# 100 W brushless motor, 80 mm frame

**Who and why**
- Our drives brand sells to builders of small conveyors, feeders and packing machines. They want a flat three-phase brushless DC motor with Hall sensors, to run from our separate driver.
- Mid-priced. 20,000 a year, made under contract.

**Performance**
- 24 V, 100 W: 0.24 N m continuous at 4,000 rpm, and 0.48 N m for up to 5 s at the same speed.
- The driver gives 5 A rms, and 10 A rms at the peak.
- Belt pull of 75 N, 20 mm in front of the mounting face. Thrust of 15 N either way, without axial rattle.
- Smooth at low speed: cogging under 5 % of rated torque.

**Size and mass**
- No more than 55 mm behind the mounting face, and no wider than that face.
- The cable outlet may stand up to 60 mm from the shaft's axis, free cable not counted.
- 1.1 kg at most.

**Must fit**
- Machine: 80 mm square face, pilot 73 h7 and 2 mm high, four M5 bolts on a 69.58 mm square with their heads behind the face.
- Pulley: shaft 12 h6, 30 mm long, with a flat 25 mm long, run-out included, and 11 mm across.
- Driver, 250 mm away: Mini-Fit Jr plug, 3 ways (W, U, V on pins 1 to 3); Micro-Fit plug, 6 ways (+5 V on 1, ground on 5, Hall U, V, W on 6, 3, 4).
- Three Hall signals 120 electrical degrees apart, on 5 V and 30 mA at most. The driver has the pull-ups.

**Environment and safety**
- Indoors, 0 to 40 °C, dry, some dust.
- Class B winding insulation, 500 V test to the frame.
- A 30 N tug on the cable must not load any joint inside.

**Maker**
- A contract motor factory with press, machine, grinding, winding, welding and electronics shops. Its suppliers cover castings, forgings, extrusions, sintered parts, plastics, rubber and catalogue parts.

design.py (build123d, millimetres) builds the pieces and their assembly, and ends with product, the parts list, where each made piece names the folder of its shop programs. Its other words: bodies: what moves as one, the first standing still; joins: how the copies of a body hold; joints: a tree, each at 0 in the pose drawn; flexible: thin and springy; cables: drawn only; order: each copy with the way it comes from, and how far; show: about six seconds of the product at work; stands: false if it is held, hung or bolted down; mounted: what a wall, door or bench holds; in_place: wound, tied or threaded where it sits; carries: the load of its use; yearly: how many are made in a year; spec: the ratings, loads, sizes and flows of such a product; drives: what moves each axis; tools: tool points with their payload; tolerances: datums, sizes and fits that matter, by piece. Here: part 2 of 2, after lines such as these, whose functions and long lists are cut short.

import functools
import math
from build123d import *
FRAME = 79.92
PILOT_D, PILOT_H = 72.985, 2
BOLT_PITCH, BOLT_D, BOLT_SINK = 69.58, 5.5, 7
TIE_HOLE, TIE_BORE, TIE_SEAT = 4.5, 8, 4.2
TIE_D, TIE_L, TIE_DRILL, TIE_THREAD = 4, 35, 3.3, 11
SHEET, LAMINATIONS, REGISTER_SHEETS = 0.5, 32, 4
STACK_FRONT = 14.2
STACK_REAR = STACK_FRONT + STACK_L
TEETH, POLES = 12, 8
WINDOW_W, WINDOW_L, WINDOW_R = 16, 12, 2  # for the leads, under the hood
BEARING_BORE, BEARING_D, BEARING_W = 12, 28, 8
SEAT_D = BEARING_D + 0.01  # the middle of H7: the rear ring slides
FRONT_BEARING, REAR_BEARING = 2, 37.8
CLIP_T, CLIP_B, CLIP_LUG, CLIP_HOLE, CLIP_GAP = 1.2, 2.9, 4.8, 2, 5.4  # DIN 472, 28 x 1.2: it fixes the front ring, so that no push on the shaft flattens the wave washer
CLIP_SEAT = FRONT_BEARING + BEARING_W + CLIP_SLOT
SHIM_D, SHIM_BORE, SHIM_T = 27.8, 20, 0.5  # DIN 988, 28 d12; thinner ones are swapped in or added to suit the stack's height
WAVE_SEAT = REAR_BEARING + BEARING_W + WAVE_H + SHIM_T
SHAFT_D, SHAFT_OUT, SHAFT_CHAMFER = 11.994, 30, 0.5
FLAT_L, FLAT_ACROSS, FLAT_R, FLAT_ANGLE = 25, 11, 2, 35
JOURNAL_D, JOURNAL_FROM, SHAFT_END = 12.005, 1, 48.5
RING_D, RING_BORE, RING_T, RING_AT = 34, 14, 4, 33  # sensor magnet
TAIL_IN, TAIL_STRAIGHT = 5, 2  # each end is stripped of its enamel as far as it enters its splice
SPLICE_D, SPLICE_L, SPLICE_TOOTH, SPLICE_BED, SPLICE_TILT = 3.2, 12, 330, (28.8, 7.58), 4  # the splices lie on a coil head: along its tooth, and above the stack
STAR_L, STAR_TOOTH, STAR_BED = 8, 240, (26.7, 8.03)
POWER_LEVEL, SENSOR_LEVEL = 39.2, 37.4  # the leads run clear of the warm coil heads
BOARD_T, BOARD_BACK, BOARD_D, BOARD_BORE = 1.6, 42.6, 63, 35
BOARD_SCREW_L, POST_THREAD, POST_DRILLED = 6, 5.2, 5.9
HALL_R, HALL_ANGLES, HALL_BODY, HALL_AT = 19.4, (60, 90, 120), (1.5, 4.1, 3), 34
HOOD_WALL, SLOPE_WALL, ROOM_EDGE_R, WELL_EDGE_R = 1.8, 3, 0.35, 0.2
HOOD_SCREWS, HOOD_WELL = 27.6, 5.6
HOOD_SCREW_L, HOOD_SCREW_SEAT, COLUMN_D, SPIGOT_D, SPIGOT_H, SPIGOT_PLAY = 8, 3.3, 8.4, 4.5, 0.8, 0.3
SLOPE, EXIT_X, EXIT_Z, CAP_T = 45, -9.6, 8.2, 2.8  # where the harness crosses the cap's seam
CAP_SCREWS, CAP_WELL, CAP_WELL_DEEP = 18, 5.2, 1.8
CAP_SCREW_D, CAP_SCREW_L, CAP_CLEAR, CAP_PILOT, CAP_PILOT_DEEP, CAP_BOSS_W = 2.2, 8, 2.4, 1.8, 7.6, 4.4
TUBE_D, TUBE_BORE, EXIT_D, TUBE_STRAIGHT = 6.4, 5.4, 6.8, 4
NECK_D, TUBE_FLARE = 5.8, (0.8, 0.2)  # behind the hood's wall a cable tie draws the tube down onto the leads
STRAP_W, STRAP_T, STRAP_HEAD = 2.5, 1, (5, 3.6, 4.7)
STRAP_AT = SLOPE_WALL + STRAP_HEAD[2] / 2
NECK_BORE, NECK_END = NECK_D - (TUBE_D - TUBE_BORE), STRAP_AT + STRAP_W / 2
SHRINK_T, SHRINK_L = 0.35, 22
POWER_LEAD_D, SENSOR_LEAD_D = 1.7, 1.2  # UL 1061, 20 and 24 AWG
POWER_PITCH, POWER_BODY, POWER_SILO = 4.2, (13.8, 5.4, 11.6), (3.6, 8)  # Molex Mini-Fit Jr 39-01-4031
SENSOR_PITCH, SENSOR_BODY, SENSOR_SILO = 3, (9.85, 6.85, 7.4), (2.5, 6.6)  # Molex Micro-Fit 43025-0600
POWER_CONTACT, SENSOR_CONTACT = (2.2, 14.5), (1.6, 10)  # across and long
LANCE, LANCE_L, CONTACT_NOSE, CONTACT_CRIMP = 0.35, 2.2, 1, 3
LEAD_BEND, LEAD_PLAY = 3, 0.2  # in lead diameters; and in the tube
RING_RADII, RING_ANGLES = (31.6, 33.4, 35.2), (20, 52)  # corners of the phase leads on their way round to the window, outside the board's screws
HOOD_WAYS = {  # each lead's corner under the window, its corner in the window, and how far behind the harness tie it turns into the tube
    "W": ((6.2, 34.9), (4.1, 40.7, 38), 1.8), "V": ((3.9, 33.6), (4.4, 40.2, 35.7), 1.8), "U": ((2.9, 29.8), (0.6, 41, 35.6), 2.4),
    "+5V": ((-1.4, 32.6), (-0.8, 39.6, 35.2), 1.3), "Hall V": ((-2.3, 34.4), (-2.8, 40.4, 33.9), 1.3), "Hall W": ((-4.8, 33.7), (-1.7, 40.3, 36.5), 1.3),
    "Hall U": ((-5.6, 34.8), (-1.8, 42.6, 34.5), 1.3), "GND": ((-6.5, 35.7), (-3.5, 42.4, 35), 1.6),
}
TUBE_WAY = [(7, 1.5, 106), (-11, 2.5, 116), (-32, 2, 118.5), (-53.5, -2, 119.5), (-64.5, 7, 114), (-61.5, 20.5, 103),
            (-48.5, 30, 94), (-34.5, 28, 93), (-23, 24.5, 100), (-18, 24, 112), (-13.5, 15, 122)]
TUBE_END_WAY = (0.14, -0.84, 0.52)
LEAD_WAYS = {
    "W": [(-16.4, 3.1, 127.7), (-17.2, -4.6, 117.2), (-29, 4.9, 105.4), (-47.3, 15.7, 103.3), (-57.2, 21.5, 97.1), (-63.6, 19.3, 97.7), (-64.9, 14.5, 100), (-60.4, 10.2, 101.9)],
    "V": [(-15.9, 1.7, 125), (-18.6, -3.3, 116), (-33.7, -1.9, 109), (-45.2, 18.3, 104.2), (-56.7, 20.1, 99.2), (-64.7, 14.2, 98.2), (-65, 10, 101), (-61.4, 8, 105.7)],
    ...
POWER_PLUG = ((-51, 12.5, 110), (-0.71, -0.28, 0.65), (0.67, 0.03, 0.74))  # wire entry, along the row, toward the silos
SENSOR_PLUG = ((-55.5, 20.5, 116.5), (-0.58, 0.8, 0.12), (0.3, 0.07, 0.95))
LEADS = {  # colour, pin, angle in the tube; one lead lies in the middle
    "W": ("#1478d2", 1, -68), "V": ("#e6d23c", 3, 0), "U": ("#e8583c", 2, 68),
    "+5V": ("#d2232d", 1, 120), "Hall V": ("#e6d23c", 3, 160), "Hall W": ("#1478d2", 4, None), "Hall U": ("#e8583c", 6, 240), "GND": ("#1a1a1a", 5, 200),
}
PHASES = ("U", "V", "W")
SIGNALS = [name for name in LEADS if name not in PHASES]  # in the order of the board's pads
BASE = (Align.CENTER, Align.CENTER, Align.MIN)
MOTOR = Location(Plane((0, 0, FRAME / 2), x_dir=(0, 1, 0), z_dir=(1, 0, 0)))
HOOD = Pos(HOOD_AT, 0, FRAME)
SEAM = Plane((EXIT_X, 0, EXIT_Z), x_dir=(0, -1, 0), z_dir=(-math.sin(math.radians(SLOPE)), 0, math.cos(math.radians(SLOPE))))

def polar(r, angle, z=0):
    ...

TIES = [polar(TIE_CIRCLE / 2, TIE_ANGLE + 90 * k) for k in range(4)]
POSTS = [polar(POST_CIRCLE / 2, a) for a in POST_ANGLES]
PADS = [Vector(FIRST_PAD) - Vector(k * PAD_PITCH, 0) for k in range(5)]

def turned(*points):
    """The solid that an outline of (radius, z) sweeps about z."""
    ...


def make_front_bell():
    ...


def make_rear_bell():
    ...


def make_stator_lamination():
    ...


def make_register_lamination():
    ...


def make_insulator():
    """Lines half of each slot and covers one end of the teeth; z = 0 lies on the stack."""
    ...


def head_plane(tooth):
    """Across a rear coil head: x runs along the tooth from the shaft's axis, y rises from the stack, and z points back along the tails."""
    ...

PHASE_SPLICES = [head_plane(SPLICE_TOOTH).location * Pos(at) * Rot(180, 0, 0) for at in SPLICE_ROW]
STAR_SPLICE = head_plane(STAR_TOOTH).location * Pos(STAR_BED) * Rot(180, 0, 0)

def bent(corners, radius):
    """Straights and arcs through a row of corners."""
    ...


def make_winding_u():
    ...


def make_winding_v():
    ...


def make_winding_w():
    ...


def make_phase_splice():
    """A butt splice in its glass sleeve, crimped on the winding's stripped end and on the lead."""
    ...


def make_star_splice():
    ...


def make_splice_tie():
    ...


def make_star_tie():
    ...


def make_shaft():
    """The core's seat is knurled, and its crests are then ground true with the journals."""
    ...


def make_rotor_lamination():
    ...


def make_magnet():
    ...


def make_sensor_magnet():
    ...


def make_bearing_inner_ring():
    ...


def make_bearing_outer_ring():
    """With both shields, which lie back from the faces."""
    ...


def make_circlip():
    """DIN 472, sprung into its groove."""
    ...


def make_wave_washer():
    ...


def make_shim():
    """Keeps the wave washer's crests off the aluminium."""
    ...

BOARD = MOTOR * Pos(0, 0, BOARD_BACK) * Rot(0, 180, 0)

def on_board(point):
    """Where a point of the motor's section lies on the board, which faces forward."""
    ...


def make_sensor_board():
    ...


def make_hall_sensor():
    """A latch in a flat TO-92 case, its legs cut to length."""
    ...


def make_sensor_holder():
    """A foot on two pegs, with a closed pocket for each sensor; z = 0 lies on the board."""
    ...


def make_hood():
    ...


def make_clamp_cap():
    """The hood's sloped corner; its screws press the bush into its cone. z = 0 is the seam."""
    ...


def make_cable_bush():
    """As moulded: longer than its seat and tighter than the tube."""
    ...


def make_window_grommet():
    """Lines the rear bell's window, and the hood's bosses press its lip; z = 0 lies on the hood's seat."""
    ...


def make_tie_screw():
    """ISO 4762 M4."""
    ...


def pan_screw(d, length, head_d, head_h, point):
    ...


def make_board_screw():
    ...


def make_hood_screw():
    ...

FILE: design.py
def make_cap_screw():
    return pan_screw(CAP_SCREW_D, CAP_SCREW_L, 4.2, 1.8, point=(0.4, 1.75))


# ---------------------------------------------------------------- harness

EXIT = Plane(HOOD * SEAM.location)


def plug_plane(origin, row, way):
    way = Vector(way).normalized()
    return Plane(origin, x_dir=Vector(row) - way * Vector(row).dot(way), z_dir=way)


def tube_way():
    """The tube's centre line: straight through the gland, then free."""
    start = EXIT.from_local_coords((0, 0, TUBE_STRAIGHT))
    return [Edge.make_line(EXIT.from_local_coords((0, 0, -SLOPE_WALL)), start),
            Edge.make_spline([start, *TUBE_WAY], [EXIT.z_dir, Vector(TUBE_END_WAY).normalized()], scale=False)]


def sleeve(edges, outside, bore):
    """A hose along the harness, about the point where that leaves the hood."""
    path = Wire([EXIT.to_local_coords(edge) for edge in edges])
    with BuildPart() as hose:
        with BuildSketch(Plane(path @ 0, z_dir=path % 0)):
            Circle(outside / 2)
            Circle(bore / 2, mode=Mode.SUBTRACT)
        sweep(path=path)
    return hose.part


def make_harness_tube():
    """Its inner end is necked by the harness tie."""
    wall, neck = (TUBE_D - TUBE_BORE) / 2, NECK_D / 2
    outside = [(TUBE_D / 2, -SLOPE_WALL), (neck, STRAP_W - NECK_END), (neck, -NECK_END), (neck + TUBE_FLARE[1], -NECK_END - TUBE_FLARE[0])]
    with BuildPart() as tube:
        add(sleeve(tube_way(), TUBE_D, TUBE_BORE))
        add(turned(*outside, *((r - wall, z) for r, z in reversed(outside))))
    return tube.part


def make_harness_tie():
    """A cable tie, drawn to 40 N round tube and leads, its tail cut off. It is wider than the exit, so a pull on the plugs ends on the hood's wall."""
    r, (head_l, head_h, head_w) = NECK_D / 2, STRAP_HEAD
    with BuildPart() as tie:
        with BuildSketch():
            Circle(r + STRAP_T)
            Rectangle(r + STRAP_T, r + STRAP_T, align=Align.MIN)
            Circle(r, mode=Mode.SUBTRACT)
            Rectangle(r, r, align=Align.MIN, mode=Mode.SUBTRACT)
        extrude(amount=STRAP_W / 2, both=True)
        with BuildSketch(Plane.XZ.offset(-r)):
            with Locations((r + STRAP_T / 2, 0)):
                RectangleRounded(head_l, head_w, STRAP_T)
        extrude(amount=-head_h)
    return tie.part


def make_heat_shrink():
    free = tube_way()[-1]
    return sleeve([free.trim(1 - SHRINK_L / free.length, 1)], TUBE_D + 2 * SHRINK_T, TUBE_D)


POWER_PINS = {pin + 2: Vector(pin * POWER_PITCH, 0) for pin in (-1, 0, 1)}
SENSOR_PINS = {3 * row + pin + 2: Vector(pin * SENSOR_PITCH, (row - 0.5) * SENSOR_PITCH) for row in (0, 1) for pin in (-1, 0, 1)}


def plug_housing(body, silo, pins, keyed, contact, latch_w, latch_gap, latch_out):
    """A latching crimp housing: the wires enter at z = 0, and the latch lies on +y."""
    wide, thick, long = body
    tip, back, arm = long + silo[1], thick / 2 + latch_gap, 0.22 * silo[0] + 0.4
    with BuildPart() as housing:
        Box(*body, align=BASE)
        with Locations((0, 0.3, 0)):
            Box(wide, thick + 1.4, arm, align=BASE)  # finger rim
        for number, at in pins.items():
            with BuildSketch(Plane.XY.offset(long)) as key:
                with Locations(at):
                    Rectangle(silo[0], silo[0])
                if number in keyed:
                    chamfer(key.vertices().group_by(Axis.Y)[0], silo[0] / 4)
            extrude(amount=silo[1])
        with BuildSketch(Plane.YZ):  # the latch, on its bridge
            Polygon((back, 0.2 * long), (back + 1.4 * arm, 0.2 * long), (back + arm, 0.6 * long), (back + arm, tip + latch_out), (back - arm / 4, tip + latch_out),
                    (back - 1.3 * arm, tip + latch_out - 1.5 * arm), (back - 1.3 * arm, tip + latch_out - 2.2 * arm), (back, tip + latch_out - 2.2 * arm), (back, long),
                    (thick / 2, long), (thick / 2, long - arm), (back, long - arm), align=None)
        extrude(amount=latch_w / 2, both=True)
        with Locations((0, thick / 2, 0)):
            Box(1.6 * latch_w, latch_gap + arm, arm, align=(Align.CENTER, Align.MIN, Align.MIN))  # stop under the thumb pad
        with Locations(list(pins.values())):
            Box(contact[0], contact[0], tip - CONTACT_NOSE, align=BASE, mode=Mode.SUBTRACT)
            Box(contact[0] / 2, contact[0] / 2, tip, align=BASE, mode=Mode.SUBTRACT)
            with Locations((0, 0, long - LANCE_L - 0.5)):
                Box(contact[0] + 2 * LANCE, contact[0] / 2, LANCE_L, align=BASE, mode=Mode.SUBTRACT)
    return housing.part


def crimp_contact(body, silo, contact, lead_d):
    """A socket contact with two lances, at its depth in the housing."""
    across, tip, lance = contact[0], body[2] + silo[1] - CONTACT_NOSE, body[2] - LANCE_L - 0.5
    with BuildPart() as socket:
        with Locations((0, 0, tip - contact[1])):
            Box(across, across, contact[1], align=BASE)
        with BuildSketch(Plane.XZ):
            Polygon((-across / 2 - LANCE, lance), (across / 2 + LANCE, lance), (across / 2, lance + LANCE_L), (-across / 2, lance + LANCE_L), align=None)
        extrude(amount=across / 4, both=True)
        with Locations((0, 0, tip - contact[1])):
            Cylinder(lead_d / 2, CONTACT_CRIMP, align=BASE, mode=Mode.SUBTRACT)
        with Locations((0, 0, tip - silo[1] / 2)):
            Box(across / 2, across / 2, silo[1], align=BASE, mode=Mode.SUBTRACT)
    return socket.part


def make_power_plug():
    return plug_housing(POWER_BODY, POWER_SILO, POWER_PINS, (2, 3), POWER_CONTACT, latch_w=3.4, latch_gap=3.6, latch_out=1.2)


def make_sensor_plug():
    return plug_housing(SENSOR_BODY, SENSOR_SILO, SENSOR_PINS, (1, 2, 6), SENSOR_CONTACT, latch_w=3.8, latch_gap=1.8, latch_out=-1.5)


def make_power_contact():
    return crimp_contact(POWER_BODY, POWER_SILO, POWER_CONTACT, POWER_LEAD_D)


def make_sensor_contact():
    return crimp_contact(SENSOR_BODY, SENSOR_SILO, SENSOR_CONTACT, SENSOR_LEAD_D)


def contact_place(name):
    plug, pins = (POWER_PLUG, POWER_PINS) if name in PHASES else (SENSOR_PLUG, SENSOR_PINS)
    return plug_plane(*plug).location * Pos(pins[LEADS[name][1]])


def stations(edges, step):
    """Points with their directions along a row of edges, at most a step apart."""
    marks = [(edge, k / n) for edge in edges for n in [math.ceil(edge.length / step)] for k in range(n)] + [(edges[-1], 1)]
    return [(edge @ t, edge % t) for edge, t in marks]


def lead(name):
    """One lead: from its splice or pad through the window, the hood and the tube into its contact."""
    (colour, _, angle), (under_window, in_window, behind) = LEADS[name], HOOD_WAYS[name]
    power = name in PHASES
    d, body, silo, contact = (POWER_LEAD_D, POWER_BODY, POWER_SILO, POWER_CONTACT) if power else (SENSOR_LEAD_D, SENSOR_BODY, SENSOR_SILO, SENSOR_CONTACT)
    neck = [(EXIT.from_local_coords((0, 0, z)), EXIT.z_dir) for z in (-NECK_END, STRAP_W - NECK_END)]
    in_tube, side = [], Vector(0, 1, 0)
    for marks, bore in ((neck, NECK_BORE), (stations(tube_way(), 6)[1:], TUBE_BORE - LEAD_PLAY)):
        for point, way in marks:
            side = (side - way * side.dot(way)).normalized()
            in_tube.append((point if angle is None else Plane(point, x_dir=side, z_dir=way).from_local_coords(polar((bore - d) / 2, angle)), way))
    if power:
        splice, r = Plane(PHASE_SPLICES[PHASES.index(name)]), RING_RADII[PHASES.index(name)]
        corners = [*(splice.from_local_coords((0, 0, SPLICE_L / 2 + z)) for z in (-TAIL_IN, 2 * TAIL_STRAIGHT)), *(polar(r, a, POWER_LEVEL) for a in RING_ANGLES), Vector(*under_window, POWER_LEVEL)]
    else:
        pad = PADS[SIGNALS.index(name)]
        corners = [pad + Vector(0, 0, BOARD_BACK), pad + Vector(0, 0, SENSOR_LEVEL), Vector(*under_window, SENSOR_LEVEL)]
    inside = bent([*(Plane(MOTOR).from_local_coords(p) for p in (*corners, in_window)), in_tube[0][0] - EXIT.z_dir * behind, in_tube[0][0]], LEAD_BEND * d)
    plug = Plane(contact_place(name))
    entry, crimp = (plug.from_local_coords((0, 0, z)) for z in (-1, body[2] + silo[1] - CONTACT_NOSE - contact[1] + CONTACT_CRIMP))
    outside = [Edge.make_spline([in_tube[-1][0], *LEAD_WAYS[name], entry], [in_tube[-1][1], plug.z_dir], scale=False), Edge.make_line(entry, crimp)]
    route = stations(inside, 2 * d)[:-1] + in_tube[:-1] + stations(outside, 2.5)
    return {"d": d, "finish": f"{colour} plastic", "through": [["stator", list(point), list(way)] for point, way in route]}


# ---------------------------------------------------------------- assembly

ROTOR = MOTOR * Rot(0, 0, FLAT_ANGLE)
SHEETS = [MOTOR * Pos(0, 0, STACK_FRONT + k * SHEET) * Rot(0, 0, 90 * k) for k in range(LAMINATIONS)]

if __name__ == "__main__":
    stator_lamination, register_lamination, rotor_lamination = make_stator_lamination(), make_register_lamination(), make_rotor_lamination()
    insulator, phase_splice, magnet, hall_sensor = make_insulator(), make_phase_splice(), make_magnet(), make_hall_sensor()
    inner_ring, outer_ring, power_contact, sensor_contact = make_bearing_inner_ring(), make_bearing_outer_ring(), make_power_contact(), make_sensor_contact()
    tie_screw, board_screw, hood_screw, cap_screw = make_tie_screw(), make_board_screw(), make_hood_screw(), make_cap_screw()
    assembly = Compound(children=[
        MOTOR * make_front_bell(),  # Front bell-1
        MOTOR * Pos(0, 0, STACK_REAR) * make_rear_bell(),  # Rear bell-1
        *[place * register_lamination for place in SHEETS[:REGISTER_SHEETS] + SHEETS[-REGISTER_SHEETS:]],  # Register lamination
        *[place * stator_lamination for place in SHEETS[REGISTER_SHEETS:-REGISTER_SHEETS]],  # Stator lamination
        MOTOR * Pos(0, 0, STACK_FRONT) * Rot(180, 0, 0) * insulator,  # Insulator-1
        MOTOR * Pos(0, 0, STACK_REAR) * insulator,  # Insulator-2
        MOTOR * make_winding_u(),  # Winding U-1
        MOTOR * make_winding_v(),  # Winding V-1
        MOTOR * make_winding_w(),  # Winding W-1
        *[MOTOR * place * phase_splice for place in PHASE_SPLICES],  # Phase splice
        MOTOR * STAR_SPLICE * make_star_splice(),  # Star splice-1
        MOTOR * head_plane(SPLICE_TOOTH).location * make_splice_tie(),  # Splice tie-1
        MOTOR * head_plane(STAR_TOOTH).location * make_star_tie(),  # Star tie-1
        *[MOTOR * Pos(tie) * Pos(0, 0, TIE_SEAT) * Rot(180, 0, 0) * tie_screw for tie in TIES],  # Tie screw
        ROTOR * make_shaft(),  # Shaft-1
        *[ROTOR * Pos(0, 0, STACK_FRONT + k * SHEET) * Rot(0, 0, 90 * k) * rotor_lamination for k in range(LAMINATIONS)],  # Rotor lamination
        *[ROTOR * Pos(0, 0, STACK_FRONT) * Rot(0, 0, k * 360 / POLES) * magnet for k in range(POLES)],  # Magnet
        ROTOR * Pos(0, 0, RING_AT) * make_sensor_magnet(),  # Sensor magnet-1
        *[MOTOR * Pos(0, 0, z) * inner_ring for z in (FRONT_BEARING, REAR_BEARING)],  # Bearing inner ring
        *[MOTOR * Pos(0, 0, z) * outer_ring for z in (FRONT_BEARING, REAR_BEARING)],  # Bearing outer ring
        MOTOR * Pos(0, 0, CLIP_SEAT - CLIP_T) * make_circlip(),  # Circlip-1
        MOTOR * Pos(0, 0, REAR_BEARING + BEARING_W) * make_wave_washer(),  # Wave washer-1
        MOTOR * Pos(0, 0, WAVE_SEAT - SHIM_T) * make_shim(),  # Shim-1
        BOARD * make_sensor_board(),  # Sensor board-1
        BOARD * Pos(0, 0, BOARD_T) * make_sensor_holder(),  # Sensor holder-1
        *[BOARD * Pos(on_board(polar(HALL_R, a))) * Rot(0, 0, 180 - a) * hall_sensor for a in HALL_ANGLES],  # Hall sensor
        *[BOARD * Pos(on_board(post)) * Pos(0, 0, BOARD_T) * board_screw for post in POSTS],  # Board screw
        Pos(STACK_REAR + WINDOW_L / 2, 0, FRAME) * make_window_grommet(),  # Window grommet-1
        HOOD * make_hood(),  # Hood-1
        *[HOOD * Pos(0, side * HOOD_SCREWS / 2, HOOD_SCREW_SEAT) * hood_screw for side in (-1, 1)],  # Hood screw
        EXIT.location * make_cable_bush(),  # Cable bush-1
        EXIT.location * make_clamp_cap(),  # Clamp cap-1
        *[EXIT.location * Pos(side * CAP_SCREWS / 2, 0, CAP_T - CAP_WELL_DEEP) * cap_screw for side in (-1, 1)],  # Cap screw
        EXIT.location * make_harness_tube(),  # Harness tube-1
        EXIT.location * Pos(0, 0, -STRAP_AT) * make_harness_tie(),  # Harness tie-1
        EXIT.location * make_heat_shrink(),  # Heat-shrink-1
        plug_plane(*POWER_PLUG).location * make_power_plug(),  # Power plug-1
        plug_plane(*SENSOR_PLUG).location * make_sensor_plug(),  # Sensor plug-1
        *[contact_place(name) * power_contact for name in PHASES],  # Power contact
        *[contact_place(name) * sensor_contact for name in SIGNALS],  # Sensor contact
    ])


def copies(name, count, first=1):
    return [f"{name}-{k}" for k in range(first, first + count)]


def put(names, way=None, travel=0):
    return {"put": [names] if isinstance(names, str) else names} | ({"from": list(way), "travel": travel} if way else {})


FRONT, REAR, UP = (-1, 0, 0), (1, 0, 0), (0, 0, 1)
STACK = (copies("Register lamination", REGISTER_SHEETS) + copies("Stator lamination", LAMINATIONS - 2 * REGISTER_SHEETS)
         + copies("Register lamination", REGISTER_SHEETS, REGISTER_SHEETS + 1))
CORE, MAGNETS, HALLS = copies("Rotor lamination", LAMINATIONS), copies("Magnet", POLES), copies("Hall sensor", 3)
WINDINGS = [f"Winding {phase}-1" for phase in PHASES]
AXIS_Z = FRAME / 2


def along_splice(place):
    return Plane(MOTOR * place).z_dir


product = {
    "name": "Brushless DC motor, 80 mm frame, 100 W, 24 V, with Hall sensors",
    "yearly": 20000,
    "pieces": {
        "Front bell": {"folder": "front_bell", "material": "aluminium A380", "finish": "aluminium", "inside": "black paint"},  # the face is turned bright and the sides are black too
        "Rear bell": {"folder": "rear_bell", "material": "aluminium A380", "finish": "black paint"},
        "Stator lamination": {"folder": "stator_lamination", "material": "electrical steel M400-50A", "finish": "blackened steel"},
        "Register lamination": {"folder": "register_lamination", "material": "electrical steel M400-50A", "finish": "blackened steel"},
        "Insulator": {"folder": "insulator", "material": "PA6-GF30 V0", "finish": "black plastic"},
        **{f"Winding {phase}": {"folder": f"winding_{phase.lower()}", "material": "copper", "finish": "copper", "flexible": True} for phase in PHASES},
        "Shaft": {"folder": "shaft", "material": "stainless steel 303", "finish": "stainless steel"},
        "Rotor lamination": {"folder": "rotor_lamination", "material": "electrical steel M400-50A", "finish": "steel"},
        "Sensor board": {"folder": "sensor_board", "material": "FR4", "finish": "green"},
        "Sensor holder": {"folder": "sensor_holder", "material": "PBT-GF30 V0", "finish": "natural white plastic"},
        "Hood": {"folder": "hood", "material": "PA6-GF30 V0", "finish": "black plastic"},
        "Clamp cap": {"folder": "clamp_cap", "material": "PA6-GF30 V0", "finish": "black plastic"},
        "Cable bush": {"folder": "cable_bush", "material": "rubber NBR", "finish": "black rubber"},
        "Window grommet": {"folder": "window_grommet", "material": "rubber NBR", "finish": "black rubber"},
        "Magnet": {"bought": "arc magnet 12.5 x 16 x 2.5, seat R18, crown R10, sintered neodymium N33SH", "material": "neodymium", "finish": "nickel", "grams": 3.3},
        "Sensor magnet": {"bought": "ring magnet 34 x 14 x 4, bonded neodymium, 8 poles", "material": "bonded neodymium", "finish": "dark grey paint", "grams": 17.5},
        # Both bearings are ordered as 6001-2Z/C3.
        "Bearing inner ring": {"bought": "BEARING 6001", "finish": "steel", "grams": 6},
        "Bearing outer ring": {"bought": "BEARING 6001", "finish": "steel", "grams": 16},
        "Circlip": {"bought": "bore circlip DIN 472 28 x 1.2, groove 29.4 x 1.3", "material": "spring steel", "finish": "blackened spring steel", "grams": 1.8, "flexible": True},
        "Wave washer": {"bought": "wave spring washer for bearing 6001, 27.6 x 23 x 0.3, 40 N", "material": "spring steel", "finish": "bright steel", "grams": 0.43, "flexible": True},
        "Shim": {"bought": "shim ring 20 x 28 x 0.5, steel, DIN 988", "material": "steel", "finish": "bright steel", "grams": 1.2},
        # The tie, board and hood screws come with a thread-locking patch; the tie screws take 1.6 N m.
        "Tie screw": {"bought": f"ISO4762 M4x{TIE_L}", "finish": "blackened steel"},
        "Board screw": {"bought": f"ISO7045 M2.5x{BOARD_SCREW_L}", "finish": "zinc steel"},
        "Hood screw": {"bought": f"ISO7045 M2.5x{HOOD_SCREW_L}", "finish": "blackened steel"},
        "Cap screw": {"bought": f"TAPPING {CAP_SCREW_D}x{CAP_SCREW_L}", "finish": "blackened steel"},
        "Hall sensor": {"bought": "bipolar Hall latch SS41F, flat TO-92, 5 V 7 mA, open collector", "material": "epoxy, tinned copper", "finish": "black plastic", "grams": 0.12},
        "Phase splice": {"bought": "butt crimp splice 0.5 to 1 mm2 in glass sleeve, 15 A", "material": "tinned copper", "finish": "#e8dcb4 plastic", "grams": 0.3},
        "Star splice": {"bought": "closed-end crimp splice 2.5 mm2 in glass sleeve, 20 A", "material": "tinned copper", "finish": "#e8dcb4 plastic", "grams": 0.4},
        **{tie: {"bought": "lacing tape 2.5 x 0.4, braided polyester, 155 C", "material": "polyester", "finish": "natural white plastic", "grams": 0.05, "flexible": True} for tie in ("Splice tie", "Star tie")},
        "Harness tie": {"bought": "cable tie 2.5 x 100, heat-stabilised nylon, 80 N", "material": "pa66", "finish": "natural white nylon", "grams": 0.15, "flexible": True},
        "Harness tube": {"bought": "soft PVC sleeving 6.4 x 5.4, 105 C", "material": "soft PVC", "finish": "black plastic", "grams": 2.5, "flexible": True},
        "Heat-shrink": {"bought": "heat-shrink tube 9.5 to 4.8, polyolefin", "material": "polyolefin", "finish": "black rubber", "grams": 0.2, "flexible": True},
        "Power plug": {"bought": "plug housing Molex Mini-Fit Jr 39-01-4031, 3 ways", "material": "pa66", "finish": "white plastic", "grams": 1.2},
        "Sensor plug": {"bought": "plug housing Molex Micro-Fit 43025-0600, 6 ways", "material": "polyester", "finish": "black plastic", "grams": 0.8},
        "Power contact": {"bought": "crimp terminal Molex 39-00-0207, 9 A, 7 A with 20 AWG", "material": "tinned brass", "finish": "tin", "grams": 0.15, "flexible": True},
        "Sensor contact": {"bought": "crimp terminal Molex 43030-0002, 20 to 24 AWG, 3 A", "material": "phosphor bronze", "finish": "gold", "grams": 0.06, "flexible": True},
    },
    "bodies": {"stator": ["Front bell-1", "Rear bell-1"], "rotor": ["Shaft-1", *CORE, *MAGNETS, "Sensor magnet-1", *copies("Bearing inner ring", 2)]},
    "joins": [
        *[[a, b, "press"] for pack in (STACK, CORE) for a, b in zip(pack, pack[1:])],
        *[[sheet, "Shaft-1", "press"] for sheet in CORE],
        *[[magnet, sheet, "glue"] for magnet in MAGNETS for sheet in (CORE[0], CORE[-1])],  # glued to every sheet
        ["Sensor magnet-1", "Shaft-1", "glue"],  # no key: its rim is magnetised on the shaft, in one fixture with the arcs, north in line with north
        ["Circlip-1", "Front bell-1", "snap"],
        *[[ring, "Shaft-1", "press"] for ring in copies("Bearing inner ring", 2)],
        *[[wire, insulator, "glue"] for wire in WINDINGS for insulator in copies("Insulator", 2)],  # wound tight round the teeth, then varnished
        *[[splice, wire, "crimp"] for splice, wire in zip(copies("Phase splice", 3), WINDINGS)],
        *[["Star splice-1", wire, "crimp"] for wire in WINDINGS],
        *[["Splice tie-1", held, "tie"] for held in (*copies("Phase splice", 3), WINDINGS[0])],  # both ties go round a coil head of phase U, and are varnished with it
        *[["Star tie-1", held, "tie"] for held in ("Star splice-1", WINDINGS[0])],
        *[[hall, "Sensor board-1", "solder"] for hall in HALLS],
        *[[hall, "Sensor holder-1", "glue"] for hall in HALLS],
        ["Sensor holder-1", "Sensor board-1", "glue"],
        ["Cable bush-1", "Harness tube-1", "press"],  # the cap squeezes the bush, which closes the tube on the leads
        ["Harness tie-1", "Harness tube-1", "tie"],
        ["Heat-shrink-1", "Harness tube-1", "press"],  # shrunk on hot
        *[[contact, "Power plug-1", "snap"] for contact in copies("Power contact", 3)],
        *[[contact, "Sensor plug-1", "snap"] for contact in copies("Sensor contact", 5)],
    ],
    "joints": [{"name": "shaft", "type": "hinge", "on": "stator", "moves": "rotor", "at": [0, 0, AXIS_Z], "axis": [1, 0, 0]}],
    "drives": [{"joint": "shaft", "by": ["Winding U-1", "Magnet-1"], "rated": 0.24, "peak": 0.48, "speed": 4000 * 6, "brake": False}],
    "tools": [{"on": "Shaft-1", "at": [-20, 0, AXIS_Z], "payload_kg": 7.6}],
    # Rails, both from the separate driver:
    #   24 V three-phase, 5 A rms rated and 10 A rms peak: power plug pins 2, 3, 1 - leads U, V, W (20 AWG) - phase splices - windings - star splice
    #     Two phases conduct at a time; the driver must end the peak within 10 s.
    #   5 V, 25 mA at most: sensor plug pins 1 and 5 - leads +5V and GND (24 AWG) - sensor board - three Hall sensors
    # Hall sensors U, V, W: open collectors - sensor board - leads Hall U, V, W - sensor plug pins 6, 3, 4 - the driver's inputs and pull-ups
    #   Turning clockwise, seen from the output end, they are high while the back EMFs U-V, V-W and W-U are positive.
    # The motor has no brake, fan or stop button; the driver limits the current and cuts the phases.
    "cables": [lead(name) for name in LEADS],
    "order": [
        # Both packs leave their dies whole: each sheet is turned a quarter on and locked to the last by the blanking stroke
        *[{"group": name, "steps": [put(pack[0]), *[put(sheet, REAR, 5) for sheet in pack[1:]]]} for name, pack in (("stack", STACK), ("core", CORE))],
        {"group": "stator", "steps": [
            put("@stack"), put("Insulator-1", FRONT, 15), put("Insulator-2", REAR, 15),
            *[{"put": [wire], "in_place": "wound"} for wire in WINDINGS],
            # The tails are stripped and crimped while they stand up, and then laid down
            put("Star splice-1", along_splice(STAR_SPLICE), TAIL_IN + 0.5),
            *[put(splice, along_splice(place), TAIL_IN + 0.5) for splice, place in zip(copies("Phase splice", 3), PHASE_SPLICES)],
            *[{"put": [tie], "in_place": "tied"} for tie in ("Splice tie-1", "Star tie-1")]]},
        {"group": "rotor", "steps": [
            put("Shaft-1"), put("@core", REAR, 40), put(MAGNETS, REAR, 40), put("Sensor magnet-1", REAR, 25), put(["Bearing inner ring-2", "Bearing outer ring-2"], REAR, 20)]},
        # The shaft is pressed through the front bearing while a sleeve in the bell's opening backs the inner ring
        {"group": "front", "steps": [put("Front bell-1"), put(["Bearing inner ring-1", "Bearing outer ring-1"], REAR, 20), put("Circlip-1", REAR, 10), put("@rotor", REAR, 50)]},
        {"group": "sensors", "steps": [put("Sensor holder-1"), put(HALLS, REAR, 15), put("Sensor board-1", REAR, 10)]},
        # The tube goes over the leads and is tied to them; hood, bush and cap then slide down it onto the tie
        {"group": "hood", "steps": [
            put("Hood-1"), put("Cable bush-1", EXIT.z_dir, 10), put("Clamp cap-1", EXIT.z_dir, 10),
            {"put": ["Harness tube-1"], "in_place": "threaded"}, {"put": ["Harness tie-1"], "in_place": "tied"}, {"put": ["Heat-shrink-1"], "in_place": "threaded"}]},
        # Each contact is crimped on its lead before it goes into its housing
        {"group": "power plug", "steps": [put("Power plug-1"), put(copies("Power contact", 3), -plug_plane(*POWER_PLUG).z_dir, 22)]},
        {"group": "sensor plug", "steps": [put("Sensor plug-1"), put(copies("Sensor contact", 5), -plug_plane(*SENSOR_PLUG).z_dir, 16)]},
        put("Rear bell-1"), put("@sensors", FRONT, 25), put(copies("Board screw", 3), FRONT, 25), put("Shim-1", FRONT, 25), put("Wave washer-1", FRONT, 25),
        put("@stator", FRONT, 30), put("@front", FRONT, 55), put(copies("Tie screw", 4), FRONT, 45),
        put("Window grommet-1", UP, 10), put("@hood", UP, 20), put(copies("Hood screw", 2), UP, 25),
        put(copies("Cap screw", 2), EXIT.z_dir, 12),  # the gland is drawn tight once the leads lie in the tube
        put("@power plug", plug_plane(*POWER_PLUG).z_dir, 30), put("@sensor plug", plug_plane(*SENSOR_PLUG).z_dir, 30),
    ],
    "show": [{"move": {"shaft": 180}, "seconds": 1.5}, {"move": {"shaft": 1260}, "seconds": 2.5, "steady": True}, {"move": {"shaft": 0}, "seconds": 2.5}],
    # Each fit is drawn at the middle of its band: pilot 73 h7, bearing seats 28 H7, output end 12 h6, journals 12 k5
    "tolerances": {
        "Front bell": {"features": [{"at": [PILOT_D / 2, 0, -PILOT_H / 2], "size": "js7"}, {"at": [SEAT_D / 2, 0, FRONT_BEARING + BEARING_W / 2], "size": "JS7"}]},
        "Rear bell": {"features": [{"at": [SEAT_D / 2, 0, REAR_BEARING + BEARING_W / 2 - STACK_REAR], "size": "JS7"}]},
        "Shaft": {"features": [{"at": [0, -SHAFT_D / 2, -SHAFT_OUT / 2], "size": "js6"},
                               *({"at": [JOURNAL_D / 2, 0, z + BEARING_W / 2], "size": "js5"} for z in (FRONT_BEARING, REAR_BEARING))]},
    },
    "stands": False, "mounted": ["Front bell-1"],
    "carries": [{"on": ["Shaft-1"], "newtons": 75}],
    "spec": {"grams": 980, "volts": 24, "watts": 100, "mates": [["Front bell-1", f"holes {BOLT_PITCH}"]],
             "loads": [{"on": "Shaft-1", "newtons": 75, "way": [0, 0, -1], "at": [-20, 0, AXIS_Z]}, {"on": "Shaft-1", "newtons": 15, "way": [1, 0, 0], "at": [-SHAFT_OUT, 0, AXIS_Z]},
                       {"joint": "shaft", "newton_metres": 0.48}]},
}
